**Product:** a robot that cleans the floors of convenience stores during opening hours, and carries snacks and an advertising screen round the aisles.

**Who needs it and why**
- Store chains short of night staff. The robot must clean and sell on the same round.
- Shop staff look after it daily; our dealers' technicians repair it.

**What it must do**
- Sweep and vacuum dust, crumbs and nuts up to 10 mm, and wash the floor in the same pass.
- Hold at least 4 litres of clean water, 4 litres of dirty water and 1 litre of litter.
- Carry 15 kg of goods on a lower tray and 7.5 kg on an upper one.
- Clean at 0.25 m/s or more, for two hours a charge, drawing 120 W on average.

**Where it works**
- 600 mm aisles, in which it must also turn round.
- Wet tile, 10 mm steps, 5 degree ramps.
- Splashes and spilled drinks: IP24.

**Limits**
- At most 430 x 430 mm on the floor and 1,250 mm high, over everything.
- At most 31 kg without water and goods, so that two people can lift it.
- A customer's 50 N push at the screen should not overturn it.
- It must notice people and shelves, stop at a touch, and have an emergency stop.

**What it must fit**
- Our charging dock: two contacts 97 mm above the floor and 113 mm apart, each pressing with 25 N.
- Our 19.2 V battery system.
- A 10.1 inch screen, 242 x 160 x 8.4 mm, in a holder on the VESA 75 pattern.

**Care**
- Staff empty the water and litter, and take out the wet cleaning parts to rinse them, without tools.

**Business**
- 1,000 a year, at a middle price: cost matters, but a breakdown in a shop costs more.
- We build commercial cleaning machines. Moulds for plastic can be paid for at this volume; press tools for sheet metal can't.

The designer's answer:

**What the shop floor asks**

Full, the robot weighs 27.5 kg + about 4.7 kg of water + 22.5 kg of goods = 55 kg. Three cases size it:
- A 5 degree ramp: 55 x 9.81 x sin 5° = 47 N, or about 58 N with rolling drag.
- A 10 mm step, full.
- A push at the screen, 1,011 mm up, with the tanks empty.

**1. A round body, so that it can turn in the aisle**

A square body at the 430 mm limit has a 608 mm diagonal and would jam in a 600 mm aisle; even at 390 mm it would turn with only 24 mm each side. I choose a drum of 382 mm with a bumper at 198 mm radius. The soft side brushes sweep a 473 mm circle when it turns, which leaves 63 mm each side.

**2. Six wheels, because it is tall**

Two drive wheels stand on the centre line, 300 mm apart, with two casters before and two behind. With one front caster in the middle, the tipping edge would pass 100 mm from the axis; with two it passes at 116 mm. The battery and drives lie at the bottom.

**3. Drive wheels that keep their grip**

- Each wheel slides on two 8 mm rods. At ride height its carrier presses into a stiff buffer, so added load goes into the driven tyres. When the casters climb, the wheel can drop by up to 8 mm, and two springs press it down with 78 N, falling to 57 N at the end.
- Each front caster sits on a plunger held down with 57 N, which gives 3 mm.
- The ramp needs 58 N x 0.065 m / 2 = 1.9 N m a wheel. The hub motors give 2.5 rated and 7 at the peak.
- At 44 rpm the 130 mm wheels run at 0.3 m/s.
- Gearmotors inboard of the wheels lose: at 70 mm long they would run through the mop frame, whose cheeks stand 100 mm from the centre.
- The 12 mm axle of 42CrMo4 has a slot for the motor's cable. With 335 N on one wheel, 20 mm from the carrier, the slotted section sees 6.7 N m / 94 mm³ = 71 MPa.

**4. Dry litter first, then a mop that rinses itself**

- Side brushes bring litter to two rubber guides, which lead to a gate 28 mm wide and 13 mm high in the nozzle's front lip. A 1.5 mm slit beside it takes dust. A 4 kPa fan draws the air through the bin and a pleated filter.
- A flat pad would spread its dirt along the aisle. A 55 x 180 mm roller meets water jets, the floor and a scraper on every turn.
- Its motor gives 0.35 N m, doubled by the belt to 0.7 N m: 25 N at the pile. The frame, under 1.5 kg, rests by its own weight, which keeps the floor's drag low; the drag of floor and scraper together is to be tested.
- An eccentric lifts the roller 12 mm for steps and dry travel.
- A pump draws the wrung water from a trough. Sucking it up with the litter would wet the filter.

**5. Two tanks over the machinery**

The tanks fill the drum above the deck behind the electronics, either side of a steel divider. Each has about 355 cm² of floor and 134 mm of inner height, less a stepped roof: roughly 4.5 litres for waste and 4.7 for clean water. They plug onto floating couplings, so the deck alone carries them. Collars round the loom openings and drains in the deck keep a leak away from the electronics below.

**6. A stand that lets the scanner see**

The laser scanner sits on the turning axis at about 350 mm. A single 50 mm mast beside it, 79 mm out, would blind one 37 degree sector. Four 10 mm posts blind about 7 degrees each, and spread the stand's moment over a 112 mm square. Above them the mast is a 50 x 3 mm tube: 50 N at the screen gives 31 N m at its lower screws, or 6 MPa in the plain tube. Tripled at their holes, that is 19 MPa; 6063-T6 yields at 170 MPa.

**7. Sensing and stopping**

Scanner, depth camera, infrared sensors and sonars slow the robot first. The bumper, 6 mm of travel on two springs, is for creeping speed only. The stop button drops a relay that feeds every motor and pump but the scanner's own motor, and separately disables the wheel driver.

**How the pieces are made at 1,000 a year**

- Plates and brackets: laser-cut steel, bent where needed, zinc-plated. Most M3 screws go into threads in the 3 mm sheet.
- Front caster bridge: 4 mm S355, for the blow at a step.
- Mop frame: stainless sheet and aluminium, since it is always wet.
- Shells, cap, trays and bin: injection-moulded PC-ABS and ABS, with 2 to 3 mm walls and draft along each pull.
- Tanks: rotationally moulded HDPE, with cheap moulds for large hollow bodies.
- Wheel hubs: die-cast, with bearing and magnet seats turned in one chucking.
- Posts, stubs and housings: turned from bar. Flat seals: die-cut.
- Bought: motors, pumps, fan, battery, casters, sensors, computer, screen, bearings and belt.

**Cables and hoses**

- Base looms drop through two grommeted openings in the deck; the hoses have their own.
- The stand's loom climbs a chimney in the cap behind a rear post, where the scanner is already nearly blind. It parts at a sealed connector in the lower tray.
- Hoses are 4 x 6 mm silicone on clamped barbs. The pumps pinch their tubes shut at rest, so nothing siphons.

**Order of assembly**

1. Brush motors, floor sensors and the finished mop frame onto the floor plate.
2. Uprights, bumper and front casters.
3. The deck with rear casters, fan, pumps, bulkhead and boards; then divider and top plate with scanner and posts.
4. Front panel, side shells and floor pan.
5. Drive modules and battery from below; brushes, roller, hood and trough.
6. Cap, trays, mast and screen.
7. Bin, tanks and door.

**Service**

- Staff pull off the magnetic door, then draw out tanks and bin. The hood unclips and the roller lifts out through the bin's bay. The trough drops off its magnets.
- A technician takes out the battery to reach the plugs, then removes four screws, and a whole drive module comes out below.

**Check against the brief**

- Floor space: met, 390 mm wide over the brushes, 389 mm long. Height: met, 1,100 mm.
- 600 mm aisle, and turning in it: met, 473 mm.
- Dry mass: met, 27.5 kg.
- Clean water: met, about 4.7 litres to the roof. Filled level through its filler, which sits on the lower part of the roof, the tank takes about 4.4, of which 4.0 lie above the outlet. Dirty water: to be tested; the tank holds about 4.5 litres to its roof, but only about 4.0 at its level sensor, which must sit some 8 mm higher to add 0.3. Litter: **missed**; the bin holds about 1.1 litres to the rim, but only about 0.7 below its air inlet. It must be some 20 mm deeper there (0.4 litres over about 200 cm², which leaves a tenth to spare), which lifts deck, tanks and stand as much.
- 10 mm nuts: met by size, the gate being 13 mm high; pick-up, and washing in the same pass, to be tested.
- Tray loads of 15 and 7.5 kg: designed for, to be tested.
- Speed: met, 0.3 m/s.
- Two hours: met at 120 W, since 288 Wh / 120 W = 2.4 h. The 120 W average is to be tested, with fan and roller held below their ratings: with brushes, pumps, computer, screen, camera and scanner, these add up to 128 W before the wheels turn.
- 5 degree ramp: met on torque; grip on a wet one to be worked out for its foot, where only the springs load the tyres, and tested.
- 10 mm step: **missed** from rest, on wet tile and dry; on the run, to be tested. Full and from rest, the front casters need at least 1.33 x 114 = 152 N, while the tyres grip wet tile with an estimated 100 N. Once the plungers have given their 3 mm, the casters need about 0.9 x (540 - 156) / 2 = 173 N, and only the springs' 2 x 78 = 156 N still load the tyres. All four casters need larger wheels, and the plungers 10 mm of travel; the sizes have to be worked out, and take room from side brushes and battery, which must keep 240 Wh for the two hours. As the body then stays level, the brush hubs, 7 mm above the floor, and the nozzle, at 10 mm, must be raised too. The drive tyres would still slip on a wet edge from rest, so when the wheels turn and the scanner sees no headway, the controller backs the robot off and takes a run at it.
- 50 N push: **missed**. Rigid, the empty robot would tip at 270 N x 116 / 1,011 = 31 N. With the give of its springs I estimate 24 N, and 46 N when full. It may also lean nearly 5 degrees at 10 N when empty. Reaching 50 N by weight alone needs 44 kg. The mass limit forbids that, so the screen must come lower, which takes room from the trays, and the wheels must be set wider. Stiffer springs would steady it but cost grip at a step, so the screen's height has to be worked out with the springs that the step needs. Release waits for this and for the other changes named in this list; the model still lacks them all.
- IP24: to be tested.
- Noticing people and shelves: provided, to be tested. Stopping at a touch: **missed** at full speed, since full and on wet tile it slides an estimated 25 mm against the bumper's 6 mm; from creeping speed, to be tested. The bumper needs more than 32 mm of travel, for which the length limit leaves 41 mm; the dock's contacts must still reach over it. The 32 mm come from a wet ramp: down it, the slide from full speed would be 2.5 J / (100 - 47) N = 47 mm, so ramps are marked on the robot's map, and the controller takes them downward at 0.25 m/s: 1.7 J / 53 N = 32 mm. The other 9 mm pass in 9 / 250 = 0.036 s, in which switch and brakes must respond: to be worked out. Emergency stop: met on the level, **missed** on a ramp: the driver only shorts the windings, which can't hold a full robot's 47 N against some 11 N of drag. The drive wheels need brakes that close without current.
- Dock contacts, 19.2 V, screen and VESA 75: met. The dock's 25 N goes into screwed lugs above and below the pads.
- Care without tools: met for tanks, bin and roller. The trough, 19.5 mm high with its pegs, has only 0.5 mm to spare under the 20 mm skirt, so its pegs must be 1 mm shorter: to be tested.
- 1,000 a year without press tools: met. Middle price: not costed. Costing and an endurance test against breakdowns must precede release.

design.py (build123d, millimetres) builds the pieces and their assembly, and ends with product, the parts list, where each made piece names the folder of its shop programs. Its other words: bodies: what moves as one, the first standing still; joins: how the copies of a body hold; joints: a tree, each at 0 in the pose drawn; stops: copies that meet at the end of a range; couples: gears, screws, belts and cables; followers: pushed along until they touch; rolls: how it runs on the floor; springs: their two ends; cables: drawn only; order: each copy with the way it comes from, and how far; show: about six seconds of the product at work; along: threaded on before the wire is fixed; bends: pressed aside as the other moves; limbs: a latch, tab or flap that bends as part of its piece; carries: the load of its use; yearly: how many are made in a year; spec: the ratings, loads, sizes and flows of such a product; drives: what moves each axis; tools: tool points with their payload. Part 1 of 5:

FILE: design.py
"""Store floor-cleaning robot with two display trays. It faces -y; bearings are degrees round the drum from the front toward +x, its left."""
import functools
import math

from build123d import *

CUT = Mode.SUBTRACT
CLEAR = {2: 2.4, 2.5: 2.9, 3: 3.4, 4: 4.5, 5: 5.5}  # clearance holes; a hole at a screw's own size is tapped
PITCH = {2: 0.4, 2.5: 0.45, 3: 0.5, 4: 0.7, 5: 0.8, 6: 1, 8: 1.25}
SIDES = {"left": 1, "right": -1}


def polar(r, bearing):
    return r * math.sin(math.radians(bearing)), -r * math.cos(math.radians(bearing))


def both(*spots):
    """Spots on the left, each with its mirror image."""
    return [(side * x, y) for x, y in spots for side in (1, -1)]


def shifted(spots, *origins):
    return [(x + dx, y + dy) for x, y in origins for dx, dy in spots]


def circle(d, count, first=0, centre=(0, 0)):
    return [tuple(c + v for c, v in zip(centre, polar(d / 2, first + 360 * k / count))) for k in range(count)]


# Drum
DRUM_R, WALL, THIN, SEAM = 191, 3, 2.5, 0.3
INSIDE_R = DRUM_R - WALL
SKIRT_Z, DRUM_TOP, VISOR_Z = 20, 295, 268
DOOR_FROM = 120  # bearing of the rear door's edges
SHELL_PULL = DOOR_FROM / 2
CENTRE_SEAM = 1.2
FRONT_EDGE = [(120, 63), (120, 125), (94, 177), (94, 220, 9)]  # the front panel's edge, x and z; at the top it follows the bezel
LEDGE_OUT, LEDGE_IN, LEDGE_R = [(123, 128), (98, 178), (98, 224)], [(117, 126), (90, 177), (90, 216)], 186.5  # the panel's ledge behind its seams
BEZEL_W, BEZEL_H, BEZEL_Z, BEZEL_BAR = 188, 42, 199, 10
PANE_T, PANE_LAP = 1.5, 3
DOCK_W, DOCK_H, DOCK_Z = 57, 13, 130
PAD_W, PAD_H, PAD_Z, PAD_AT, PAD_T, PAD_SEAT_R = 36, 35, 97, 17.3, 1.5, 190
PAD_NUT_H, TERMINAL_D, TERMINAL_T, TERMINAL_L, BARREL_D, BARREL_L, BARREL_Z = 2.4, 6, 0.8, 11, 4, 5, 1.8  # ring terminal DIN 46234 3-2.5 between two nuts
CORNER_AT, CORNER_W, CORNER_H, CORNER_Z = 45, 23, 39, 98.5
WALL_EYE_AT, WALL_EYE_W, WALL_EYE_H, WALL_EYE_Z = 90, 19, 28, 59
LIGHT_AT, LIGHT_FOOT, LIGHT_HEAD, LIGHT_BLEND = 46.5, (-31, 4), (-2, 29), 20  # the light's lower and upper edge, along the drum
LAMP_R, LAMP_Z, LAMP_W, LAMP_H, LAMP_HOLES = 181, 281.5, 34, 22, [(-11, -6), (11, 6)]
BUMPER_R, BUMPER_Z, BUMPER_TOP, BUMPER_TO, LIP_R = 198, 26, 62, 57, 196.5
CAP_R, SHOULDER_Z, CROWN_R, CROWN_Z, CAP_TOP, CAP_FLAT_R = 192, 305, 181, 314, 318, 100
CAP_SCREWS = both((103, 136), (64, 0))
MAGNET_D, MAGNET_T, MAGNET_X, MAGNET_Z, PEG_Z, PEG_H, CATCH_Y, TOP_MAGNET_Z = 15, 4, 137, 122, 104, 12, 109, 278

# Stand
POST_D, POSTS = 10, both((56, -56), (56, 56))
LIDAR_D, LIDAR_SPLIT, LIDAR_TOP, LIDAR_SCREWS = 75, 338, 363, circle(56, 3, 90)
DUCT_AT, DUCT_R, DUCT_W, DUCT_L, DUCT_WALL = 225, 107, 14, 30, 2  # the stand's loom rises in the lidar's blind spot behind a post
JUNCTION, JUNCTION_SIZE, JUNCTION_Z = (29, 0), (22, 23, 8), 387.5  # the loom's connector beside it
UPSTAND, TRAY_DRAIN_D, TRAY_DRAINS = 6, 8, circle(340, 6, 30)  # chimney and connector stand above the tray's floor, which drains onto the cap
POST_SEAL_D, LIDAR_SEAL_D, SEAL_WASHER_T = 13, 79, 1  # the cap's grommets, and the washers under its screws
MAST_PORT_AT, MAST_PORT_D, MAST_PORT_Z = 255, 11, 7  # where it enters the mast
LOWER_TRAY = dict(z=373, height=74, r=181.5, flare=3.5, hollow=24)
UPPER_TRAY = dict(z=653, height=62, r=150, flare=3, hollow=12)  # above its lower edge
GUARD_H, GUARD_SEAT, GUARD_T, GUARD_FLARE, RIM_PLAY = 150, 13, 1.5, 11, 1.5
ARMS, ARM_W, ARM_R, SPIDER_R, TUB_SCREW_D, LINER_SCREW_D, LINER_RISE = 6, 28, 138, 92, 210, 250, 12
CHIN_W, CHIN_Y, CHIN_L, CHIN_Z = 33, -165, 38, 357
CHIN_EYE, CHIN_TILT = (0, -146, 366), 50  # its sensor looks over the cap at the floor 580 ahead
POD_FACES, POD_Z = 20, 410
POD_ROWS = [(172, 33, 50, 56), (184, 29, 34, 47), (190, 26, 23, 38)]  # out, across, width, height
SONAR_W, SONAR_H = 15, 30
GRILLE_Z, GRILLE_SLOTS, GRILLE_PITCH = 407, 7, 11.5
BRACE_W, BRACE_Y, BRACE_H, GUSSET_Y, GUSSET_H, BRACE_SCREWS = 40, -142, 10, -38, 23, [(0, -60), (0, -84)]
MAST_D, MAST_WALL, MAST_TOP = 50, 3, 955
COLLAR_D, COLLAR_H, COLLAR_PIN_Z, COLLAR_SCREWS, COLLAR_PINS = 74, 30, 20, circle(62, 4, 45), (60, 180, 300)
TABLET_W, TABLET_H, TABLET_T, TABLET_Z, TABLET_TILT = 242, 160, 8.4, 1011, 10
HOLDER_W, HOLDER_H, HOLDER_DEEP, FRAME_SCREWS = 272, 176, 14, both((127, -70), (127, 70))
VESA = both((37.5, -37.5), (37.5, 37.5))  # VESA 75, M4
HEAD_W, HEAD_FRONT, HEAD_BACK, HEAD_TOP, HEAD_DRAFT, HEAD_SCREWS = 104, -49, 50, 1066, 1.5, both((16, 17))
BUTTON_D, BUTTONS = 16, both((22, 14))

# Chassis
PLATE_T, PLATE_R, FLOOR_Z, DECK_Z, TOP_Z = 3, 187, 26, 140, 289
FLOOR_TOP, DECK_TOP, TOP_TOP = FLOOR_Z + PLATE_T, DECK_Z + PLATE_T, TOP_Z + PLATE_T
WING_Y, BAY_X, BRIDGE_T = 88, 114.5, 4
UPRIGHT_D, FRONT_UPRIGHTS, REAR_LOWER, REAR_UPPER = 10, both((100, -123)), both((122, 69)), both((175, 42))
SHELL_LUGS = [polar(178, 64), polar(178, 117)]
FRONT_LUGS, FOOT_LUGS = both((52, -170)), both((66, -164))  # the front panel's, on the deck and under the casters' bridge
BROW_LUG, BROW_Z = (16, -173), 250  # a shell's, on the ranger's bracket
PAN_SCREWS, PAN_HOLE_D, PAN_FRONT_R, BUMPER_GAP_TO = both((106, -94), (85, -159)), 4, 186, 61  # the holes leave room for the moulding's shrinkage
BULKHEAD_Y, BULKHEAD_T, BULKHEAD_X, BULKHEAD_SCREWS = -95, 2, 148, both((60, -108))
DIVIDER_BACK, DIVIDER_TABS, TAB_L = 180, (-70, 130), 24

# Drive modules
WHEEL_D, TRACK, TYRE_W, HUB_D, TREADS = 130, 300, 34, 114, 24
AXLE_Z, DROOP, BUMP = WHEEL_D / 2, 8, 2
ROTOR_D, ROTOR_L, STATOR_D, STATOR_L, STATOR_BORE = 102, 22, 91, 20, 15
HUB_SCREWS, HUB_SPLIT, BEARING_FROM, WHEEL_BEARING = circle(108, 6, 30), -13, 7, (12, 28, 8)
AXLE_D, AXLE_END, AXLE_THREAD, AXLE_FLAT = 12, -43, 10, 1
WHEEL_CABLE, CABLE_SLOT, SLOT_FLOOR, SLOT_ENDS, CABLE_WAY, WAY_TOP, WINDING_R = 4.4, 5, 0.6, (-33, 4), 7, 23, 22
CARRIER_X, CARRIER_T, CARRIER_W, CARRIER_Z, CARRIER_H = 122, 16, 66, 47, 55
ROD_D, ROD_Y, BUSH_D, BUSH_L, SPIGOT_D, SPIGOT_L, TOMMY_D, TOMMY_Z = 8, 23, 10, 12, 6, 2.5, 2.5, 45
ROD_NOSE, ROD_SEATS = 5.5, [(0, -ROD_Y), (0, ROD_Y)]
DRIVE_FOOT_W, DRIVE_FOOT_L, DRIVE_FOOT_HOLES, WHEEL_SWITCH = 15, 116, [(0, y) for y in (-52, -42, 42, 52)], (0, -5.5)
MODULES = both((CARRIER_X, 0))
RODS, MODULE_SCREWS = shifted(ROD_SEATS, *MODULES), shifted(DRIVE_FOOT_HOLES, *MODULES)
WELL_X, WELL_Y, NUT_WAY_X, CARRIER_PLAY = (TRACK + TYRE_W) / 2 + 2.5, WHEEL_D / 2 + 1, 105, 1.5  # a module drops out whole through floor plate and pan
# At ride height each carrier presses into its stiff buffer, so goods, water and a push go into the drive wheels.
# The springs, 78 N a wheel, keep their grip while the casters are up on a step or a ramp; they don't lift the empty robot off its casters.
WHEEL_SPRING = dict(wire=1.3, outer=13, active_coils=14, free_length=68, fitted_length=DECK_Z - CARRIER_Z - CARRIER_H)
BUFFER_D, BUFFER_L = 16, WHEEL_SPRING["fitted_length"] + 0.2

# Casters
CASTER_D, CASTER_W, CASTER_H, CASTER_T, CASTER_HOLES = 50, 18, 73, 2, both((16, -16), (16, 16))
FRONT_CASTERS, FRONT_TRAIL, REAR_CASTERS, REAR_TRAIL = both((40, -144.5)), 10, both((62, 135)), 12  # as far apart as side brushes and trough let them swivel
CASTER_WELL = [(60, -108), (77, -126), (77, -160), (66, -171), (66, -200)]
BRIDGE_TOP, FRONT_BRIDGE = CASTER_H + BRIDGE_T, [(80, -124, 10), (92, -114, 5), (109, -114, 5), (109, -137, 5), (76, -168, 10), (46, -181), (25, -184.5)]
REAR_BRIDGE_X, REAR_BRIDGE_Y, REAR_BRIDGE_SCREWS = 100, (88, 138), both((116, 97), (116, 129))
# Each front caster rides on a plunger that its spring holds down with 57 N. Empty, the robot stands solid on all six wheels; loaded, the plungers give and the drive wheels take the rest.
PLUNGER_D, PLUNGER_L, PLUNGER_TRAVEL, POCKET_D, POCKET_Z = 18, 33, 3, 14, 5
PLUNGER_NECK_D, PLUNGER_NECK_L, PLUNGER_FLATS, STEM_D, STEM_L = 14, 8, 12, 8, 12
COLUMN_D, COLUMN_H, COLUMN_BUSH, COLUMN_SCREWS, COLUMN_THREAD = 36, 39, (20, 25), circle(28, 3), 9
CASTER_SPRING = dict(wire=1.5, outer=13.5, active_coils=10, free_length=50, fitted_length=PLUNGER_L + PLUNGER_TRAVEL - POCKET_Z)

# Bumper guides
PIN_X, PIN_Z, PIN_D, BOSS_Y, GUIDE_FRONT, GUIDE_BACK = 88, 46, 5, -166, -152, -130
BUMPER_TRAVEL, BUMPER_SWING, PIN_SLOT = 6, 1.2, 7.5
GUIDE_SCREWS = both((PIN_X - 5, (GUIDE_FRONT + GUIDE_BACK) / 2), (PIN_X + 5, (GUIDE_FRONT + GUIDE_BACK) / 2))
GUIDE_T = 2
BUMPER_SPRING = dict(wire=0.7, outer=7.5, active_coils=7, free_length=18, fitted_length=GUIDE_FRONT - BOSS_Y)

# Side brushes
BRUSH_X, BRUSH_Y, BRUSH_R, TUFTS, TUFT_D, TUFT_DROOP, TUFT_KNEE = 125, -110, 70, 8, 3, 25, 19
BRUSH_HUB_D, BRUSH_HUB_Z, BRUSH_HUB_H, TUFT_Z, SOCKET_L, SQUARE = 40, 7, 11, 4.6, 5, 5.6
BRUSH_MOTOR_HOLES = both((10, 0))

# Mop roller unit; its places are (y, z)
ROLLER_D, ROLLER_L, TUBE_D, TUBE_WALL, PLUG_L = 55, 180, 45, 1.5, 8
ROLLER, PIVOT, MOP_MOTOR, CAM = (44, ROLLER_D / 2), (-24, 44), (12.5, 108.3), (0, 44)
CHEEK_X, CHEEK_T, JOURNAL_D, BELT_X, BELT_W = 100, 2, 8, 108.5, 6
ROLLER_BEARING, SPINDLE_BEARING, BRACKET_X = (8, 22, 7), (10, 19, 8), 99.5
DOG_D, DOG_SQUARE, DOG_L, NECK_D, ROLLER_SHIFT = 13, 10, 7.5, 12, 8.3  # drawn off its dog by the shift, the roller lifts out
END_CAP_D, END_CAP_L, END_FLANGE_D, END_FLANGE_T, GROOVE_D, GROOVE_W, GROOVE_X = 28, 8, 36, 2.5, 25.4, 3, 97.5
HOUSING_D, HOUSING_L, HOUSING_SCREWS, MOP_MOTOR_SCREWS = 40, 9.5, circle(31, 3, 0), circle(28, 4, 45)
SMALL_TEETH, LARGE_TEETH, BELT_PITCH = 16, 32, 3
HOOD_R, HOOD_WALL, HOOD_FROM, HOOD_TAB, CLIP_T, CLIP_BARB = 30, 2, 102, (50, 71), 2.6, 0.6
HOOD_CLIPS = [(-95.5, HOUSING_D), (GROOVE_X, GROOVE_D)]  # where each lies, and what it grips
TIE, TIE_D = (94, 44), 8
TROUGH_X, TROUGH_Y, TROUGH_Z, TROUGH_TOP, TROUGH_LIP, TROUGH_WALL, TROUGH_TAB = 92.5, (71.1, 94), 11.5, 29, 25, 2, 116
TROUGH_PEGS, TROUGH_MAGNETS, SMALL_MAGNET, DRAIN_Y, DRAIN_D = both((95.5, 87)), both((14, 101)), (8, 3), 85.5, 6
SPRAY, SPRAY_BAR, SPRAY_BEVEL, JETS, JET_PITCH, BARB_X = (16.5, 58.5), 10, 2.5, 7, 24, -60
SCRAPER_TIP, SCRAPER_T, SCRAPER_SLOPE, SCRAPER_TAB, SCRAPER_BACK = shifted([polar(ROLLER_D / 2 - 1.3, 104)], ROLLER)[0], 1.5, 25, (82, 92), 95
CAM_D, CAM_T, CAM_SCREW_Z, CAM_BORE, THROW, LIFT_MOTOR_HOLES = 16, 6, 3.5, 4.1, 3.1, both((8.5, 0))
FLOAT, SINK, LIFT = 1.9, 4.5, 10.2  # play over the lowered cam, and the degrees that the frame swings: the roller goes 5.3 down and 12 up
BELT_SET = 3  # the motor slides this far in its slots
PIVOT_SCREWS = both((84, -29), (84, -19))

# Air path
NOZZLE_W, NOZZLE_FRONT, NOZZLE_BACK, RISER_D, RISER_Y, SLIT = 150, -34, 2, 32, -16, 1.5
GATE_W, GATE_H, FUNNEL_FROM, FUNNEL_AT, FUNNEL_L, FUNNEL_ANGLE = 28, 13, (13.7, -36.8), 45, 62, (10, 23, 2)
MANIFOLD_X, MANIFOLD_Y, MANIFOLD_Z, MANIFOLD_EARS = (-22, 94), (-35, 33), 112, [(-29, -20), (-29, 18), (101, -24)]
FAN_X, FAN_D, FAN_H, FAN_MOUTH = 58, 66, 38, 28
FAN_SCREWS = circle(46, 3, 0, (FAN_X, 0))
AIR_PORTS, PORT_Z, PORT_TOP, PORT_FOAM, PORT_GAP = [(-13, 16), (28, 72)], 115.5, 129, 5, 3.6
BIN_W, BIN_FRONT, BIN_BACK, BIN_Z, BIN_TOP, BIN_WALL = 2 * REAR_BRIDGE_X - 1.5, 37, 152, BRIDGE_TOP, 135.5, 2
FILTER_X, FILTER_H, FILTER_T, FILTER_FOAM, FILTER_GAP = (21, 82), 53, 14, 4, 2.5
BIN_SENSOR = (-62, 28)

# Water
TANK_X, TANK_FRONT, TANK_R, TANK_TOP, TANK_WALL, TANK_STEP = (3, 159), -92, 184, 283.5, 3, 10
GRIP_AT, GRIP_W, GRIP_DEEP = 142, 24, 22
FILLER, FILLER_D, VALVE_X, VALVE_D = (54, 134), 36, 108, 16
HAND_HOLE, HAND_HOLE_D = (68, 54), 100
STEP_Y = {"left": HAND_HOLE[1] - 62, "right": FILLER[1] - 30}  # the waste tank is on the left, the clean tank on the right
VALVE_Z = {"left": 266, "right": 160}  # the waste tank is filled from above, the clean tank drawn from below
COUPLING_HOLES, COUPLING_SIZE, COUPLING_GAP, COUPLING_FLOAT, SHOULDER_D, GROMMET_D = both((13, 0)), (34, 14), 1, 2, 4, 12
NIPPLE_D, NIPPLE_L, NIPPLE_SEAL, ELBOW_Z, BARB_L = 10, 21.5, 17, 8, 8
BARB = [(2.3, 0), (2.3, 4.2), (2.7, 4.2), (2.1, BARB_L)]  # for hose 4 x 6
COVER_W, COVER_DEEP, COVER_TOP, COVER_WALL, COVER_SCREWS = 44, 19, 279, 2, both((13, 213))
DECK_DRAIN_D, DECK_DRAINS = 9, both((150, -58), (102, 146))
LATCH_X, LATCH_W, LATCH_T, LATCH_FEET, LATCH_BARB, LATCH_END, LATCH_PLAY, LATCH_PRESS = 20, 16, 3, (112, 122), 158, 181, 1, 6.5
LEVEL_X, LEVEL_Z = 136, {"left": 252, "right": 160}
PUMP_X, PUMP_Y, PUMP_EAR, PUMP_PORT_Z, HOSE_Y = VALVE_X, -64, 20.5, 118, BULKHEAD_Y - BULKHEAD_T - COUPLING_GAP - ELBOW_Z

# Electrics
BATTERY_W, BATTERY_Y, BATTERY_H, PAD_FOAM, HATCH_T, HATCH_SCREWS = 164, (-108, -36), 106, 12, 2, both((91, -98), (91, -46))
BATTERY_STOP = 0.2  # play at the front of its window, which keeps the pack off the front casters
BATTERY_SOCKET, SOCKET_SCREWS, SOCKET_H, SOCKET_NOSE = (-72, -58), [(0, -13), (0, 13)], 7.5, (8, 16, 9)
BLADE_W, BLADE_T, BLADE_L, BLADES = 6.3, 0.8, 6, shifted([(0, -4), (0, 4)], BATTERY_SOCKET)
BOARD_W, BOARD_H, BOARD_T, BOARD_Z, STANDOFF_L, BOARD_HOLES = 170, 112, 1.6, 216, 8, both((80, -51), (80, 51), (27, 0))
DRIVER_Y, DRIVER_SCREWS = -140, both((46, -152), (46, -128))
COMPUTER_X, COMPUTER_SCREWS = 112, [(112, -56), (112, 56)]
RANGER_Y, RANGER_SCREWS, RANGER_FEET = -158, both((22.5, BEZEL_Z)), both((16, -171))
DOOR_BRACKET_SCREWS, SWITCH_Z = both((MAGNET_X - 6, CATCH_Y - 17), (MAGNET_X + 6, CATCH_Y - 17)), 84
CABLE_WINDOWS, WINDOW_W, WINDOW_L = both((70, -139)), 33, 29
PLUGS = {  # the sockets on the controller board
    "driver power": (-60, -36), "roller": (-70, -36), "battery": (-80, -36), "driver bus": (60, -36), "fan": (70, -36), "lift": (80, -36),
    "right pump": (-70, -21), "right brush": (-80, -21), "bin": (-60, -21), "dock": (60, -21), "left pump": (70, -21), "left brush": (80, -21),
    "right pad": (-60, -6), "right switches": (-70, -6), "right sensors": (-80, -6), "left pad": (60, -6), "left switches": (70, -6), "left sensors": (80, -6),
    "right level": (-80, 14), "left level": (80, 14), "right lamp": (-80, 32), "left lamp": (80, 32), "tray": (-58, 44), "tablet": (-42, 44), "stop": (-24, 44), "computer": (40, 44)}
SENSOR_PITCH, SENSOR_HOLE = 11, 6.5  # from a small sensor's screw to its peg, and the depth of its thread
# The drop sensors look down clear of the brushes, 40 ahead of the front casters and the drive wheels and 53 behind the reversed rear casters; loaded, it slides 25 on wet tile.
FLOOR_SENSORS = {"Drop sensor": [(33, -176, 10, BRIDGE_TOP), (175.5, -29, -90, FLOOR_TOP)], "Bumper switch": [(PIN_X - SENSOR_PITCH, -115, 0, FLOOR_TOP)]}  # screw's x, y, the way to the peg, and the seat's z
REAR_SENSORS = both((22, 165))


# Features

def facing(bearing, r=0, z=0):
    """The upright plane that looks out at that bearing."""
    return Plane((*polar(r, bearing), z), x_dir=(*polar(1, bearing + 90), 0), z_dir=(*polar(1, bearing), 0))


def underside(z):
    return Plane((0, 0, z), x_dir=(1, 0, 0), z_dir=(0, 0, -1))


def outline(points, plane=Plane.XY):
    """A closed sketch through (x, y) or (x, y, corner radius)."""
    with BuildSketch(plane) as sketch:
        with BuildLine():
            Polyline([p[:2] for p in points], close=True)
        make_face()
        for x, y, r in (p for p in points if len(p) == 3):
            fillet(sketch.vertices().sort_by_distance((x, y, 0))[0], r)
    return sketch.sketch


def oblong(x0, x1, y0, y1, r=0):
    return [(x, y, r) if r else (x, y) for x, y in ((x0, y0), (x1, y0), (x1, y1), (x0, y1))]


def centred(w, h, r=0, x=0, y=0):
    return oblong(x - w / 2, x + w / 2, y - h / 2, y + h / 2, r)


def mirrored(half):
    return half + [(-x, *rest) for x, *rest in reversed(half)]


def prism(points, z0, z1, plane=Plane.XY, mode=Mode.ADD, draft=0):
    """Extrudes an outline from z0 to z1 along the plane's normal; with draft it narrows on the way."""
    way = plane.z_dir * math.copysign(1, z1 - z0)
    face = outline(points, plane.offset(z0)).face()
    extrude(face if face.normal_at().dot(way) > 0 else -face, abs(z1 - z0), taper=draft, mode=mode)


def bosses(spots, d, z0, z1, plane=Plane.XY, mode=Mode.ADD, draft=0):
    """Round bosses of diameter d at z0; with draft they narrow toward z1."""
    length, flip = abs(z1 - z0), Rot(180 * (z1 < z0), 0, 0)
    with Locations(*[plane.location * Pos(x, y, (z0 + z1) / 2) * flip for x, y in spots]):
        if draft:
            Cone(d / 2, d / 2 - length * math.tan(math.radians(draft)), length, mode=mode)
        else:
            Cylinder(d / 2, length, mode=mode)


def holes(spots, d, z0, z1, plane=Plane.XY, draft=0):
    bosses(spots, d, z0, z1, plane, CUT, draft)


def tap_drill(d, depth):
    """Diameter and full depth of the hole that is drilled for a blind thread."""
    return round(d - PITCH[d], 1), depth + 3 * PITCH[d]


def drilled_tip(d):
    return d / 2 / math.tan(math.radians(59))


def tapped(spots, d, depth, plane):
    """Blind tapped holes that go into the plane, against its normal."""
    core, full = tap_drill(d, depth)
    with BuildPart(mode=Mode.PRIVATE) as hole:
        turn([(0, 0), (d / 2, 0), (d / 2, -depth), (core / 2, -depth), (core / 2, -full), (0, -full - drilled_tip(core))])
    with Locations(*[plane.location * Pos(x, y) for x, y in spots]):
        add(hole.part, mode=CUT)


def countersunk(spots, d, plane, depth):
    """Seats for ISO 10642 screws that go into the plane, against its normal."""
    with Locations(*[plane.location * Pos(x, y) for x, y in spots]):
        CounterSinkHole(CLEAR[d] / 2, 1.12 * d, depth, 90)


def turn(profile, start=0, end=360, mode=Mode.ADD):
    """Revolves an (r, z) profile about z, from one bearing to another."""
    revolve(outline(profile, facing(start - 90)), Axis.Z, end - start, mode=mode)


def on_drum(points, r0, r1, bearing=0):
    """An outline, projected along that bearing onto the drum's wall between two radii."""
    with BuildPart() as patch:
        prism(points, 50, r1 + 1, facing(bearing))
        turn(oblong(r0, r1, 0, 2 * DRUM_TOP), bearing - 85, bearing + 85, Mode.INTERSECT)
    return patch.part


def fold(path, t, z0, z1, plane):
    """Sheet of thickness t that lies to the left of a path, bent at an inside radius of t."""
    ways = [(Vector(*b) - Vector(*a)).normalized() for a, b in zip(path, path[1:])]
    near, far = [], []
    for point, a, b in zip(path, [ways[0], *ways], [*ways, ways[-1]]):
        step, turning = Vector(-a.Y - b.Y, a.X + b.X) * (t / (1 + a.dot(b))), a.cross(b).Z
        radii = [(), ()] if abs(turning) < 1e-6 else [(2 * t,), (t,)] if turning > 0 else [(t,), (2 * t,)]
        near.append((*point, *radii[0]))
        far.append((point[0] + step.X, point[1] + step.Y, *radii[1]))
    prism(near + far[::-1], z0, z1, plane)


FRONT = facing(0)  # x, z; its normal is -y
SIDE = Plane.YZ  # y, z; its normal is +x
CENTRE = [(0, 0)]


# Drum

def lugs(spots, z, bearing, reach=22):
    """Flat screw lugs that run along the mould's pull into the drum's wall."""
    for x, y in spots:
        prism(centred(15, WALL - 0.36), -7, reach, Plane(Pos(x, y, z + WALL / 2) * facing(bearing).location), draft=-0.55)
    bosses(CENTRE, 2 * DRUM_R - WALL, 0, DRUM_TOP, mode=Mode.INTERSECT)


def across_pull(bearing, width):
    """The two edges of a side shell's window, seen along the pull."""
    middle, half = DRUM_R * math.sin(math.radians(bearing - SHELL_PULL)), width / 2 * math.cos(math.radians(bearing - SHELL_PULL))
    return middle - half, middle + half


@functools.cache
def make_left_shell(drilled=True):
    with BuildPart() as shell:
        for z in (FLOOR_Z - WALL, TOP_TOP):
            lugs(SHELL_LUGS, z, SHELL_PULL)
        lugs([BROW_LUG], BROW_Z, SHELL_PULL, 42)
        turn(oblong(INSIDE_R, DRUM_R, FLOOR_Z - WALL, DRUM_TOP), 0, DOOR_FROM)
        edge = [(x + SEAM, z + SEAM, *radius) for x, z, *radius in FRONT_EDGE]
        prism([(-5, 0), (edge[0][0], 0), *edge[1:], (CENTRE_SEAM / 2, edge[-1][1]), (CENTRE_SEAM / 2, TOP_Z), (-5, TOP_Z)], 100, 200, FRONT, CUT)
        turn(oblong(180, 200, 0, FRONT_EDGE[0][1]), 30, BUMPER_GAP_TO, CUT)
        turn(oblong(180, 200, VISOR_Z - SEAM, 300), -1, 35, CUT)
        prism([(-50, VISOR_Z - SEAM), (LIGHT_FOOT[1] + SEAM, VISOR_Z - SEAM, LIGHT_BLEND), (LIGHT_HEAD[1] + 2 * SEAM + 4.6, DRUM_TOP + 5), (-50, DRUM_TOP + 5)], 170, 200, facing(LIGHT_AT), CUT)
        (a, b), low, high = across_pull(CORNER_AT, CORNER_W), CORNER_Z - CORNER_H / 2, CORNER_Z + CORNER_H / 2
        prism([(a, low, 1), (b, low + 3, 7), (b, high, 2), (a, high, 1)], 140, 200, facing(SHELL_PULL), CUT)
        prism(oblong(*across_pull(WALL_EYE_AT, WALL_EYE_W), WALL_EYE_Z - WALL_EYE_H / 2, WALL_EYE_Z + WALL_EYE_H / 2, 4), 140, 200, facing(SHELL_PULL), CUT)
        if drilled:
            holes([*SHELL_LUGS, BROW_LUG], CLEAR[3], 0, 300)
    return shell.part


def handed(part):
    with BuildPart() as other:
        add(mirror(part, Plane.YZ, mode=Mode.PRIVATE))
    return other.part


def make_right_shell(drilled=True):
    return handed(make_left_shell(drilled))


def pad_seats():
    with BuildPart() as seats:
        for side in SIDES.values():
            prism(centred(PAD_W + 0.4, PAD_H + 0.4, 3.2, y=PAD_Z), PAD_SEAT_R, 200, facing(side * PAD_AT), draft=-20)
    return seats.part


LEDGE = mirrored(LEDGE_OUT) + mirrored(LEDGE_IN)[::-1]


def make_front_panel(drilled=True):
    """Lugs above and below the pads take the dock's push; the shells lie on its ledge."""
    with BuildPart() as panel:
        lugs(FRONT_LUGS, DECK_TOP, 0)
        lugs(FOOT_LUGS, CASTER_H - WALL, 0, 28)
        add(on_drum(mirrored(FRONT_EDGE), INSIDE_R, DRUM_R))
        add(on_drum(LEDGE, LEDGE_R, INSIDE_R))
        prism(centred(BEZEL_W - 18, BEZEL_H - 14, 1.5, y=BEZEL_Z), 150, 200, FRONT, CUT)
        prism(centred(DOCK_W, DOCK_H, 3, y=DOCK_Z), 150, 200, FRONT, CUT)
        add(pad_seats(), mode=CUT)
        if drilled:
            for side in SIDES.values():
                holes([(0, PAD_Z)], CLEAR[3], 180, 200, facing(side * PAD_AT))
            holes(FRONT_LUGS + FOOT_LUGS, CLEAR[3], BUMPER_TOP, DECK_Z + 10)
    return panel.part


def make_rear_door():
    """Two blades carry it and three magnets hold it; its rib presses the bin onto its gasket."""
    back = facing(180)
    with BuildPart() as door:
        for spots, y in ((both((MAGNET_X, MAGNET_Z)), CATCH_Y), ([(0, TOP_MAGNET_Z)], DIVIDER_BACK)):
            bosses(spots, MAGNET_D + 3, y, y + 40, back, draft=-0.6)
            holes(spots, MAGNET_D + 0.1, y, y + MAGNET_T, back)
            holes(spots, MAGNET_D - 1, y, y + 40, back, draft=0.6)
        turn(oblong(INSIDE_R, DRUM_R, SKIRT_Z, DRUM_TOP), DOOR_FROM + 0.25, 360 - DOOR_FROM - 0.25)
        for x, z in both((MAGNET_X, PEG_Z)):
            prism(centred(1.8, PEG_H, x=x, y=z), CATCH_Y - 8, 160, back, draft=-0.6)
        prism(centred(2, 14, y=BIN_TOP - 7), BIN_BACK + 22.05, 200, back, draft=-1)
        turn(oblong(DRUM_R, 230, 0, 300), 90, 270, CUT)
        for x, _ in both(polar(INSIDE_R, GRIP_AT)):
            prism(centred(18, 56, 8, x, 240), 120, 200, back, CUT)
        with BuildSketch(back.offset(170)):
            with Locations((0, 52)), GridLocations(9, 0, 15, 1):
                SlotOverall(24, 4, rotation=90)
        extrude(amount=30, mode=CUT)
    return door.part


def cap_outside(inner_r):
    return [(CAP_R + 0.5, VISOR_Z), (CAP_R - 0.2, SHOULDER_Z, 5), (CROWN_R + 1, SHOULDER_Z + 1, 1.5), (CROWN_R - 0.5, CROWN_Z, 4), (CAP_FLAT_R, CAP_TOP), (inner_r, CAP_TOP)]


def cap_pockets():
    with BuildPart() as pockets:
        bosses(CAP_SCREWS, 8.4, TOP_TOP + WALL, CAP_TOP + 2, draft=-1)
    return pockets.part


DUCT = Rot(0, 0, DUCT_AT) * Pos(0, -DUCT_R)  # its x runs round the drum
DUCT_TOP = LOWER_TRAY["z"] + WALL + UPSTAND


def duct(wall=0):
    """The loom's chimney on the cap, or with a wall the room in it, which passes the loom's plug."""
    with BuildPart() as chimney:
        prism(centred(DUCT_W - 2 * wall, DUCT_L - 2 * wall, 4 - wall), CAP_TOP - 2 - wall, DUCT_TOP + wall, Plane(DUCT), draft=0.6)
    return chimney.part


def make_cap():
    """Grommets seal it to lidar and posts. With the stand off, it lifts off the posts and bares the screws of the shells."""
    mouth = LIDAR_SEAL_D / 2
    inside = [(mouth, CAP_TOP - THIN), (CAP_FLAT_R, CAP_TOP - THIN), (CROWN_R - 2.7, CROWN_Z - 2.4, 1.5), (CROWN_R - 1.2, SHOULDER_Z - 1.3, 3), (CAP_R - 2.7, SHOULDER_Z - 2.3, 2.5), (CAP_R - 2, VISOR_Z)]
    with BuildPart() as cap:
        turn(cap_outside(mouth) + inside)
        turn(oblong(180, 200, VISOR_Z - 1, DRUM_TOP + SEAM), 60, 300, CUT)
        for side in SIDES.values():
            edge = [(LIGHT_FOOT[0] - 2 * SEAM - 5.4, VISOR_Z - 5), (LIGHT_HEAD[0] - SEAM, DRUM_TOP + SEAM, LIGHT_BLEND), (60, DRUM_TOP + SEAM), (60, VISOR_Z - 5)]
            prism([(side * u, *rest) for u, *rest in edge], 170, 200, facing(side * LIGHT_AT), CUT)
        for spot in CAP_SCREWS:
            bosses([spot], 12.4, TOP_TOP, CAP_TOP - 1 if math.hypot(*spot) < CAP_FLAT_R else CROWN_Z - 0.5, draft=-1)
        add(cap_pockets(), mode=CUT)
        holes(CAP_SCREWS, CLEAR[3], TOP_TOP, CAP_TOP)
        holes(POSTS, POST_SEAL_D, TOP_TOP, CAP_TOP)
        add(duct())
        add(duct(DUCT_WALL), mode=CUT)
    return cap.part


@functools.cache
def make_left_light_guide():
    """It faces -y on its own, and is turned to its bearing."""
    (a, b), (c, d) = LIGHT_FOOT, LIGHT_HEAD
    with BuildPart() as light:
        add(on_drum([(a, VISOR_Z, 0.8), (b, VISOR_Z, LIGHT_BLEND), (d, DRUM_TOP, 0.8), (c, DRUM_TOP, LIGHT_BLEND)], INSIDE_R, DRUM_R))
        tongue = [(a + 8, VISOR_Z - 5), (b + 3, VISOR_Z - 5), (d + 4, DRUM_TOP - 4), (d - 6, DRUM_TOP - 4), (b - 2, VISOR_Z + 2), (a + 8, VISOR_Z + 2)]
        add(on_drum(tongue, INSIDE_R - 1.2, INSIDE_R))
        spots = [(x, LAMP_Z + z) for x, z in LAMP_HOLES]
        bosses(spots, 5, LAMP_R, INSIDE_R + 1, FRONT, draft=-1)
        holes(spots, 1.8, LAMP_R, INSIDE_R - 1, FRONT)
    return light.part


def make_right_light_guide():
    return handed(make_left_light_guide())


def make_bezel():
    half, low, high, face = BEZEL_W / 2, BEZEL_Z - BEZEL_H / 2, BEZEL_Z + BEZEL_H / 2, DRUM_R + WALL
    on = lambda r, x: (x, -math.sqrt(r * r - x * x))
    with BuildPart() as funnel:
        turn([(180, low + BEZEL_BAR), (DRUM_R + 1, low + BEZEL_BAR), (face + 0.3, low + 3), (face + 0.3, high - 3), (DRUM_R + 1, high - BEZEL_BAR), (180, high - BEZEL_BAR)], -35, 35)
        prism(mirrored([(half - 12, -150), on(DRUM_R + 1, half - 12), on(face + 0.3, half - 3.5), (half - 3.5, -200)]), low, high, mode=Mode.INTERSECT)
    with BuildPart() as bezel:
        prism(centred(BEZEL_W, BEZEL_H + 0.7, 9, y=BEZEL_Z), 165, face + 1, FRONT, draft=0.6)
        turn([(DRUM_R, low), (face, low + 0.05), (face, high - 0.05), (DRUM_R, high)], -45, 45, Mode.INTERSECT)
        add(funnel.part, mode=CUT)
    return bezel.part


def pane(length, height, r):
    """A strip of smoked acrylic, bent hot to the outer radius r."""
    half = math.degrees(length / 2 / r)
    with BuildPart() as strip:
        turn(oblong(r - PANE_T, r, -height / 2, height / 2), -half, half)
    return strip.part


def make_main_window():
    return pane(174, BEZEL_H - 15, DRUM_R)


def make_dock_window():
    return pane(DOCK_W + 2 * PANE_LAP, DOCK_H + 2 * PANE_LAP, INSIDE_R)


def make_corner_window():
    return pane(CORNER_W + 2 * PANE_LAP, CORNER_H + 2 * PANE_LAP, INSIDE_R)


def make_side_window():
    return pane(WALL_EYE_W + 2 * PANE_LAP + 2, WALL_EYE_H + 2 * PANE_LAP, INSIDE_R)


def make_charging_pad():
    with BuildPart() as pad:
        prism(centred(PAD_W, PAD_H, 3), 0, PAD_T)
        holes(CENTRE, 3, 0, PAD_T)  # for a flush clinch stud
    return pad.part


BUMPER_FACE = [(BUMPER_R, BUMPER_Z), (BUMPER_R, BUMPER_TOP - 4.5, 4), (BUMPER_R - 5, BUMPER_TOP - 0.4, 4), (INSIDE_R - 2, BUMPER_TOP)]
FOOT_R = math.hypot(CASTER_WELL[-1][0], math.sqrt(PLATE_R**2 - CASTER_WELL[-1][0]**2) + BUMPER_TRAVEL)  # the bumper's foot stops on the floor plate's edge
BUMPER_SOLE = [(FOOT_R, BUMPER_Z + 0.1), (LIP_R, BUMPER_Z + 0.1 * (BUMPER_R - LIP_R) / (BUMPER_R - FOOT_R))]


def make_bumper():
    inner, foot = BUMPER_R - THIN, BUMPER_Z + THIN
    with BuildPart() as bumper:
        bosses(both((PIN_X, PIN_Z)), 9.5, -BOSS_Y, 190, FRONT, draft=-1)
        holes(both((PIN_X, PIN_Z)), 5, -BOSS_Y, 190, FRONT, draft=0.55)
        bosses(CENTRE, 2 * BUMPER_R - THIN, 0, BUMPER_TOP, mode=Mode.INTERSECT)
        turn(BUMPER_FACE + [(INSIDE_R - 2, BUMPER_TOP - 2.2), (BUMPER_R - 6, BUMPER_TOP - 2.8, 2), (inner, BUMPER_TOP - 5.7, 2), (inner, foot), (FOOT_R, foot - 0.1), BUMPER_SOLE[0]], -BUMPER_TO, BUMPER_TO)
    return bumper.part


def make_bumper_lip():
    """It moves with the bumper, and feels for what is as low as the floor pan."""
    with BuildPart() as lip:
        turn([*BUMPER_SOLE, (LIP_R - 0.1, SKIRT_Z, 1), (FOOT_R + 0.6, SKIRT_Z)], -BUMPER_TO, BUMPER_TO)
    return lip.part


# Stand

def tray_wall(tray, z):
    """Outside radius of a tray's rim at height z above its underside."""
    return tray["r"] + tray["flare"] * z / tray["height"]


def tray_skin(tray, wall=0):
    top = tray["height"]
    return [(0, wall), (tray_wall(tray, wall) - wall, wall, 4 - wall), (tray_wall(tray, top) - wall, top), (0, top)]


def tub(tray):
    turn(tray_skin(tray))
    turn(tray_skin(tray, WALL), mode=CUT)
    holes(CENTRE, COLLAR_D, 0, WALL)
    holes(circle(TUB_SCREW_D, ARMS, 30), CLEAR[3], 0, WALL)
    holes(circle(LINER_SCREW_D, ARMS, 30), 4, 0, WALL)  # drains, under the tips of the liner's screws


def chin(wall=0):
    """The block under the lower tray's front edge, or with a wall the room in it."""
    with BuildPart() as block:
        prism(oblong(wall - CHIN_W / 2, CHIN_W / 2 - wall, CHIN_Y + wall, CHIN_Y + CHIN_L - wall, 4 - wall), WALL * bool(wall), CHIN_Z - LOWER_TRAY["z"] + wall, draft=2)
    return block.part


LOOK_AHEAD = Plane(Pos(CHIN_EYE) * Rot(180 - CHIN_TILT, 0, 0))  # the chin sensor's face


def chin_ramps():
    """Two ribs, on which the sensor leans."""
    z = LOWER_TRAY["z"]
    with BuildPart() as ramps:
        for x, y in both((8.5, CHIN_Y + 14)):
            prism(centred(1.7, 24, 0, x, y), CHIN_Z - z + 1, -2, draft=0.6)
        split(bisect_by=Plane(Pos(0, 0, -z) * LOOK_AHEAD.location), keep=Keep.TOP)
    return ramps.part


def make_lower_tray(drilled=True):
    z = LOWER_TRAY["z"]
    with BuildPart() as tray:
        tub(LOWER_TRAY)
        add(chin())
        prism(oblong(-CHIN_W / 2 + 0.5, CHIN_W / 2 - 0.5, CHIN_Y + 0.5, CHIN_Y + CHIN_L - 0.5, 3.5), WALL, 2 * WALL, draft=1)  # a kerb
        prism(oblong(THIN - CHIN_W / 2, CHIN_W / 2 - THIN, CHIN_Y + THIN, CHIN_Y + CHIN_L - THIN, 4 - THIN), WALL, 2 * WALL, mode=CUT, draft=-1)
        for x, y in shifted(both((7, 0)), JUNCTION):
            prism(centred(1.8, JUNCTION_SIZE[1], 0, x, y), WALL, WALL + UPSTAND, Plane(DUCT), draft=0.6)
        holes(TRAY_DRAINS, TRAY_DRAIN_D, 0, WALL)
        add(chin(THIN), mode=CUT)
        add(chin_ramps())
        prism(oblong(-6, 6, CHIN_Y + 4, CHIN_EYE[1], 2), CHIN_Z - z, CHIN_Z - z + THIN, mode=CUT)
        holes(POSTS, POST_D + 0.6, 0, WALL)
        prism(centred(DUCT_W, DUCT_L, 4), 0, WALL, Plane(DUCT), CUT)
        with BuildSketch(SIDE.offset(165)):
            with Locations((0, GRILLE_Z - z)), GridLocations(GRILLE_PITCH, 0, GRILLE_SLOTS, 1):
                RectangleRounded(9, 6, 1.5)
        extrude(amount=25, mode=CUT)
        for side in SIDES.values() if drilled else ():
            holes([(side * POD_ROWS[-1][1], POD_Z - z)], 10, 170, 190, facing(side * POD_FACES))
    return tray.part


def make_upper_tray():
    with BuildPart() as tray:
        tub(UPPER_TRAY)
        holes(BRACE_SCREWS, CLEAR[3], 0, WALL)
    return tray.part


def guard_foot(tray):
    return tray_wall(tray, tray["height"] - GUARD_SEAT) - WALL - RIM_PLAY


def liner_top(tray):
    """The liner's upper side from the mast outward; z counts from the tray plate's top."""
    floor, ledge, hub = LINER_RISE + THIN, tray["height"] - GUARD_SEAT - WALL - PLATE_T, COLLAR_H + 1 + THIN
    rim = guard_foot(tray)
    wall = rim - tray["hollow"]
    return [(MAST_D / 2 + 0.3, hub), (COLLAR_D / 2 + 3.5, hub, 3.5), (COLLAR_D / 2 + 4.2, floor, 2), (wall - 1.5, floor, 3), (wall, ledge, THIN), (rim, ledge)]


def liner_pockets():
    with BuildPart() as pockets:
        bosses(circle(LINER_SCREW_D, ARMS, 30), 8.4, WALL, LINER_RISE + 4, draft=-1)
    return pockets.part


def liner(tray):
    (r0, z0), (r1, _, _), (r2, z2, _), (r3, _, _), (r4, z4, _), (r5, _) = top = liner_top(tray)
    under = [(r5, z4 - THIN), (r4 + THIN, z4 - THIN), (r3 + THIN, z2 - THIN, 5.5), (r2 - THIN, z2 - THIN, 4.5), (r1 - THIN, z0 - THIN, 1), (r0, z0 - THIN)]
    with BuildPart() as inner:
        turn(top + under)
        bosses(circle(LINER_SCREW_D, ARMS, 30), 12.4, 0, LINER_RISE + 1, draft=-1)
        for k in range(ARMS):
            prism(oblong(-0.7, 0.7, -LINER_SCREW_D / 2 + 5, -50), 0, LINER_RISE + 1, Plane.XY.rotated((0, 0, 30 + 360 * k / ARMS)), draft=-0.7)
        add(liner_pockets(), mode=CUT)
        holes(circle(LINER_SCREW_D, ARMS, 30), CLEAR[3], 0, 5)
        holes(circle(TUB_SCREW_D, ARMS, 30), 8, 0, 2, draft=10)
    return inner.part


def make_lower_liner():
    return liner(LOWER_TRAY)


def make_upper_liner():
    return liner(UPPER_TRAY)


def guard(tray):
    r = guard_foot(tray)
    with BuildPart() as ring:
        turn([(r - GUARD_T, 0), (r, 0), (r + GUARD_FLARE, GUARD_H), (r + GUARD_FLARE - GUARD_T, GUARD_H)])
    return ring.part


def make_lower_guard():
    return guard(LOWER_TRAY)


def make_upper_guard():
    return guard(UPPER_TRAY)


def pod_body(wall=0):
    """A pod's bulge, or with a wall the room in it. It faces -y, about the drum's axis at the tray's underside."""
    with BuildPart() as bulge:
        loft([outline(centred(w - 2.4 * wall, h - 2.4 * wall, w / 2 - 1.2 * wall - 1, u, POD_Z - LOWER_TRAY["z"]), FRONT.offset(out - wall)) for out, u, w, h in POD_ROWS])
    return bulge.part


@functools.cache
def make_left_pod():
    out, u, _, _ = POD_ROWS[-1]
    with BuildPart() as pod:
        add(pod_body())
        add(pod_body(2), mode=CUT)
        turn(tray_skin(LOWER_TRAY), -60, 60, CUT)
        prism(centred(SONAR_W + 0.2, SONAR_H + 0.2, SONAR_W / 2, u, POD_Z - LOWER_TRAY["z"]), out - 3, out + 1, FRONT, CUT)
    return pod.part


def make_right_pod():
    return handed(make_left_pod())


def brace_body(wall=0):
    with BuildPart() as arm:
        prism(oblong(wall - BRACE_W / 2, BRACE_W / 2 - wall, BRACE_Y + wall, -30, 6 - wall), 0, wall - BRACE_H, draft=3)
        prism(oblong(wall - BRACE_W / 2 - 1, BRACE_W / 2 + 1 - wall, GUSSET_Y + wall, -5, 6 - wall), 0, wall - GUSSET_H, draft=6)
    return arm.part


def make_tray_brace():
    with BuildPart() as brace:
        add(brace_body())
        add(brace_body(2), mode=CUT)
        holes(CENTRE, MAST_D + 0.4, 0, -GUSSET_H, draft=-1)
        prism(oblong(-30, 30, -18, 0), 0, -GUSSET_H, mode=CUT, draft=-1)
        bosses(BRACE_SCREWS, 7, 0, 1 - BRACE_H, draft=-1)
        holes(BRACE_SCREWS, CLEAR[3] + 0.2, 0, -BRACE_H, draft=0.6)
    return brace.part


DOG_HOLE = 4.3  # for the dog points of the collars' set screws
MAST_FOOT = LOWER_TRAY["z"] + WALL + PLATE_T

COLLAR_Z = [MAST_FOOT, UPPER_TRAY["z"] + WALL + PLATE_T]
MAST_PINS = [z + COLLAR_PIN_Z for z in COLLAR_Z] + [MAST_TOP - COLLAR_PIN_Z]


def make_mast():
    with BuildPart() as mast:
        turn(oblong(MAST_D / 2 - MAST_WALL, MAST_D / 2, 0, MAST_TOP - MAST_FOOT))
        for bearing in COLLAR_PINS:
            holes([(0, z - MAST_FOOT) for z in MAST_PINS], DOG_HOLE, MAST_D / 4, MAST_D, facing(bearing))
        holes([(0, MAST_PORT_Z)], MAST_PORT_D, MAST_D / 4, MAST_D, facing(MAST_PORT_AT))
    return mast.part


# The back of the tablet holder, about the middle of its VESA holes
SCREEN = Plane((0, HEAD_FRONT + (TABLET_Z - MAST_TOP) * math.tan(math.radians(TABLET_TILT)), TABLET_Z), x_dir=(1, 0, 0), z_dir=(0, -math.cos(math.radians(TABLET_TILT)), math.sin(math.radians(TABLET_TILT))))
HEAD_REAR = Plane((0, HEAD_BACK, MAST_TOP), x_dir=(-1, 0, 0), z_dir=(0, math.cos(math.radians(HEAD_DRAFT)), math.sin(math.radians(HEAD_DRAFT))))


def head_body(wall=0):
    with BuildPart() as hood:
        prism(oblong(wall - HEAD_W / 2, HEAD_W / 2 - wall, -90, HEAD_BACK - wall, 18 - wall), MAST_TOP, HEAD_TOP - wall, draft=HEAD_DRAFT)
        fillet(hood.edges().group_by(Axis.Z)[-1], 8 - wall)
    return hood.part


def make_head_cover(drilled=True):
    with BuildPart() as cover:
        add(head_body())
        add(head_body(WALL), mode=CUT)
        split(bisect_by=SCREEN.offset(-SEAM), keep=Keep.BOTTOM)
        holes(BUTTONS, BUTTON_D + 0.2, HEAD_TOP - 5, HEAD_TOP)
        if drilled:
            holes(HEAD_SCREWS, CLEAR[3], -5, 1, HEAD_REAR)
    return cover.part


def holder_body(wall=0):
    with BuildPart() as dish:
        prism(centred(HOLDER_W - 2 * wall, HOLDER_H - 2 * wall, 10 - wall), HOLDER_DEEP, wall, draft=3)
        fillet(dish.edges().group_by(Axis.Z)[0], 4 - wall)
    return dish.part


def make_tablet_holder():
    bed = HOLDER_DEEP - TABLET_T
    with BuildPart() as holder:
        add(holder_body())
        add(holder_body(THIN), mode=CUT)
        with BuildSketch(Plane.XY.offset(THIN)):
            with Locations(*both((60, 0), (100, 0))):
                Rectangle(1.5, TABLET_H - 10)
        extrude(amount=bed - THIN, taper=1)
        with BuildSketch(Plane.XY.offset(THIN)):
            with GridLocations(160, TABLET_H + 2, 2, 2):
                Rectangle(20, 1.6)
            with GridLocations(TABLET_W + 2, 80, 2, 2):
                Rectangle(1.6, 20)
        extrude(amount=HOLDER_DEEP - 2 - THIN, taper=1)
        holes(VESA, CLEAR[4], 0, THIN)
        holes(FRAME_SCREWS, CLEAR[3], 0, THIN)
        holes(CENTRE, 24, 0, THIN)
    return holder.part


def make_tablet_frame():
    with BuildPart() as frame:
        prism(centred(HOLDER_W, HOLDER_H, 10), 0, THIN, draft=3)
        prism(centred(219, 138, 2), 0, THIN, mode=CUT, draft=-20)
        bosses(FRAME_SCREWS, 6, THIN - HOLDER_DEEP, 0, draft=-1)
        holes(FRAME_SCREWS, 2.3, THIN - HOLDER_DEEP, -1, draft=0.6)
    return frame.part


# Chassis

def sensor_places(kind):
    return [Pos(side * x, y, z) * Rot(0, 0, way if side > 0 else 180 - way) for x, y, way, z in FLOOR_SENSORS[kind] for side in SIDES.values()]


def spots_of(places, x=0, y=0):
    return [tuple((place * Pos(x, y)).position)[:2] for place in places]


BRUSHES = both((BRUSH_X, BRUSH_Y))
ALL_LUGS = both(*SHELL_LUGS)
LOWER_UPRIGHTS, UPPER_UPRIGHTS = FRONT_UPRIGHTS + REAR_LOWER, FRONT_UPRIGHTS + REAR_UPPER
PUMPS = both((PUMP_X, PUMP_Y))
PUMP_SCREWS = shifted(both((PUMP_EAR, 0)), *PUMPS)
GROMMETS = both((VALVE_X, HOSE_Y))
SPOT = {kind: sensor_places(kind) for kind in FLOOR_SENSORS}
FRONT_EYES, SIDE_EYES = SPOT["Drop sensor"][:2], SPOT["Drop sensor"][2:]


def wheel_and_roller_bays(wing, front, inner, z0, z1):
    prism(mirrored([(BAY_X, front), (BAY_X, wing), (200, wing), (200, 200)]), z0, z1, mode=CUT)
    prism(mirrored(CASTER_WELL), z0, z1, mode=CUT)
    for side in SIDES.values():
        prism(oblong(side * inner, side * WELL_X, -WELL_Y, WELL_Y, 5), z0, z1, mode=CUT)


def make_floor_plate():
    """Battery and drive modules go in from below; the battery's window locates it."""
    sensors, way, inner = SIDE_EYES + SPOT["Bumper switch"], CARRIER_W / 2 + CARRIER_PLAY, CARRIER_X - CARRIER_T / 2 - CARRIER_PLAY
    with BuildPart() as plate:
        bosses(CENTRE, 2 * PLATE_R, 0, PLATE_T)
        wheel_and_roller_bays(WING_Y, 0, CARRIER_X + DRIVE_FOOT_W / 2, 0, PLATE_T)
        for side in SIDES.values():
            prism([(side * x, *rest) for x, *rest in [(NUT_WAY_X, way), (NUT_WAY_X, -12, 2), (inner, -12), (inner, -way, 2), (TRACK / 2, -way), (TRACK / 2, way)]], 0, PLATE_T, mode=CUT)
        prism(oblong(-34, 34, -20, 14, 10), 0, PLATE_T)
        prism(oblong(-BATTERY_W / 2 - 1, BATTERY_W / 2 + 1, BATTERY_Y[0] - BATTERY_STOP, BATTERY_Y[1] + 1, 6), 0, PLATE_T, mode=CUT)
        prism(oblong(-20, 20, RISER_Y - 60, RISER_Y + 20, 19), 0, PLATE_T, mode=CUT)
        holes(LOWER_UPRIGHTS, CLEAR[5], 0, PLATE_T)
        holes(MODULE_SCREWS, 4, 0, PLATE_T)
        holes(GUIDE_SCREWS + PIVOT_SCREWS + shifted(BRUSH_MOTOR_HOLES, *BRUSHES) + spots_of(sensors), CLEAR[3], 0, PLATE_T)
        holes(spots_of(sensors, SENSOR_PITCH), 6.3, 0, PLATE_T)
        holes(BRUSHES, 9, 0, PLATE_T)
        holes(ALL_LUGS + PAN_SCREWS + HATCH_SCREWS, 3, 0, PLATE_T)
    return plate.part


def divider_slots():
    for y in DIVIDER_TABS:
        prism(centred(PLATE_T + 0.2, TAB_L + 0.2, y=y), 0, PLATE_T, mode=CUT)


def make_deck():
    with BuildPart() as deck:
        bosses(CENTRE, 2 * PLATE_R, 0, PLATE_T)
        for bearing in (-38, 38):
            turn(oblong(LEDGE_R - 1, 200, 0, PLATE_T), bearing - 5, bearing + 5, CUT)
        divider_slots()
        for x, y in CABLE_WINDOWS:
            prism(centred(WINDOW_W, WINDOW_L, 6, x, y), 0, PLATE_T, mode=CUT)
        holes(GROMMETS, GROMMET_D, 0, PLATE_T)
        holes(DECK_DRAINS, DECK_DRAIN_D, 0, PLATE_T)
        holes(LOWER_UPRIGHTS + REAR_UPPER, CLEAR[5], 0, PLATE_T)
        holes(RODS, SPIGOT_D, 0, PLATE_T)
        holes(BULKHEAD_SCREWS + MODULES, CLEAR[4], 0, PLATE_T)
        holes(RANGER_FEET, CLEAR[3], 0, PLATE_T)
        holes(shifted([(SENSOR_PITCH, 0)], BIN_SENSOR), 6.3, 0, PLATE_T)
        holes(PUMP_SCREWS + DRIVER_SCREWS + DOOR_BRACKET_SCREWS + MANIFOLD_EARS + FRONT_LUGS, 3, 0, PLATE_T)
        countersunk(REAR_BRIDGE_SCREWS, 4, Plane.XY.offset(PLATE_T), PLATE_T)
        countersunk([BIN_SENSOR, *shifted(SOCKET_SCREWS, BATTERY_SOCKET)], 3, Plane.XY.offset(PLATE_T), PLATE_T)
    return deck.part


def make_top_plate():
    with BuildPart() as plate:
        bosses(CENTRE, 2 * PLATE_R, 0, PLATE_T)
        turn(oblong(168, 200, 0, PLATE_T), -BUMPER_TO - 3, BUMPER_TO + 3, CUT)
        divider_slots()
        for window in [(-70, 70, -146, -124), (-146, -88, -60, 60), (16, 84, 76, 136), (-84, -16, 76, 136)]:
            prism(oblong(*window, 10), 0, PLATE_T, mode=CUT)
        for x, y in both((LATCH_X, LATCH_BARB + LATCH_PLAY)):  # a tank's catch, and room for the thumb behind it
            prism(oblong(x - 10, x + 10, y - 15, y, 1), 0, PLATE_T, mode=CUT)
            prism(oblong(x - 12, x + 12, y + 6, 200, 4), 0, PLATE_T, mode=CUT)
        holes(UPPER_UPRIGHTS + POSTS, CLEAR[5], 0, PLATE_T)
        holes(BULKHEAD_SCREWS, CLEAR[4], 0, PLATE_T)
        holes(LIDAR_SCREWS, CLEAR[3], 0, PLATE_T)
        holes(ALL_LUGS + CAP_SCREWS + COMPUTER_SCREWS, 3, 0, PLATE_T)
    return plate.part


def make_divider():
    """It stands between the tanks, its tabs in the slots of deck and top plate; x runs along the robot."""
    height = TOP_Z - DECK_TOP
    with BuildPart() as wall:
        prism(oblong(TANK_FRONT, DIVIDER_BACK, 0, height, 2), 0, PLATE_T)
        for x in DIVIDER_TABS:
            prism(centred(TAB_L, height + 5, 1, x, height / 2), 0, PLATE_T)
        with BuildSketch():
            with Locations(((TANK_FRONT + DIVIDER_BACK) / 2, height / 2)), GridLocations(84, 0, 3, 1):
                RectangleRounded(64, height - 44, 12)
        extrude(amount=PLATE_T, mode=CUT)
    return wall.part


def valve_spot(hand):
    return SIDES[hand] * VALVE_X, VALVE_Z[hand]


def level_spot(hand):
    return SIDES[hand] * LEVEL_X, LEVEL_Z[hand]


BOARD_SEATS, COVER_SEATS = shifted(BOARD_HOLES, (0, BOARD_Z)), shifted(COVER_SCREWS, *both((VALVE_X, 0)))
CLINCH = {3: (4.2, 6.3, 1.5), 4: (5.4, 7.9, 2)}  # clinch nuts: hole, diameter, height


def make_bulkhead():
    y, t = BULKHEAD_Y, BULKHEAD_T
    with BuildPart() as wall:
        fold([(y - 22, DECK_TOP), (y, DECK_TOP), (y, TOP_Z), (y - 22, TOP_Z)], t, -80, 80, SIDE)
        prism(oblong(-BULKHEAD_X, BULKHEAD_X, DECK_TOP + 3 * t, TOP_Z - 3 * t, 3), -y, t - y, FRONT)
        holes(BOARD_SEATS, 4.2, -y, t - y, FRONT)
        holes([valve_spot(hand) for hand in SIDES], NIPPLE_D + 2 * COUPLING_FLOAT, -y, t - y, FRONT)
        holes(shifted(COUPLING_HOLES, *map(valve_spot, SIDES)), SHOULDER_D + 2 * COUPLING_FLOAT + 0.2, -y, t - y, FRONT)
        holes(COVER_SEATS, CLEAR[2.5], -y, t - y, FRONT)
        holes([level_spot(hand) for hand in SIDES], CLEAR[3], -y, t - y, FRONT)
        holes(shifted([(0, SENSOR_PITCH)], *map(level_spot, SIDES)), 6.3, -y, t - y, FRONT)
        holes(BULKHEAD_SCREWS, CLINCH[4][0], DECK_Z, TOP_TOP)
    return wall.part


PILLAR_THREAD, EDGE = 12, 0.5
LOWER_L, UPPER_L, POST_L = DECK_Z - FLOOR_TOP, TOP_Z - DECK_TOP, LOWER_TRAY["z"] + WALL - TOP_TOP
BRIDGE_POST_L, DECK_POST_L, ROD_L = CASTER_H - FLOOR_TOP, DECK_Z - BRIDGE_TOP, DECK_Z - FLOOR_Z
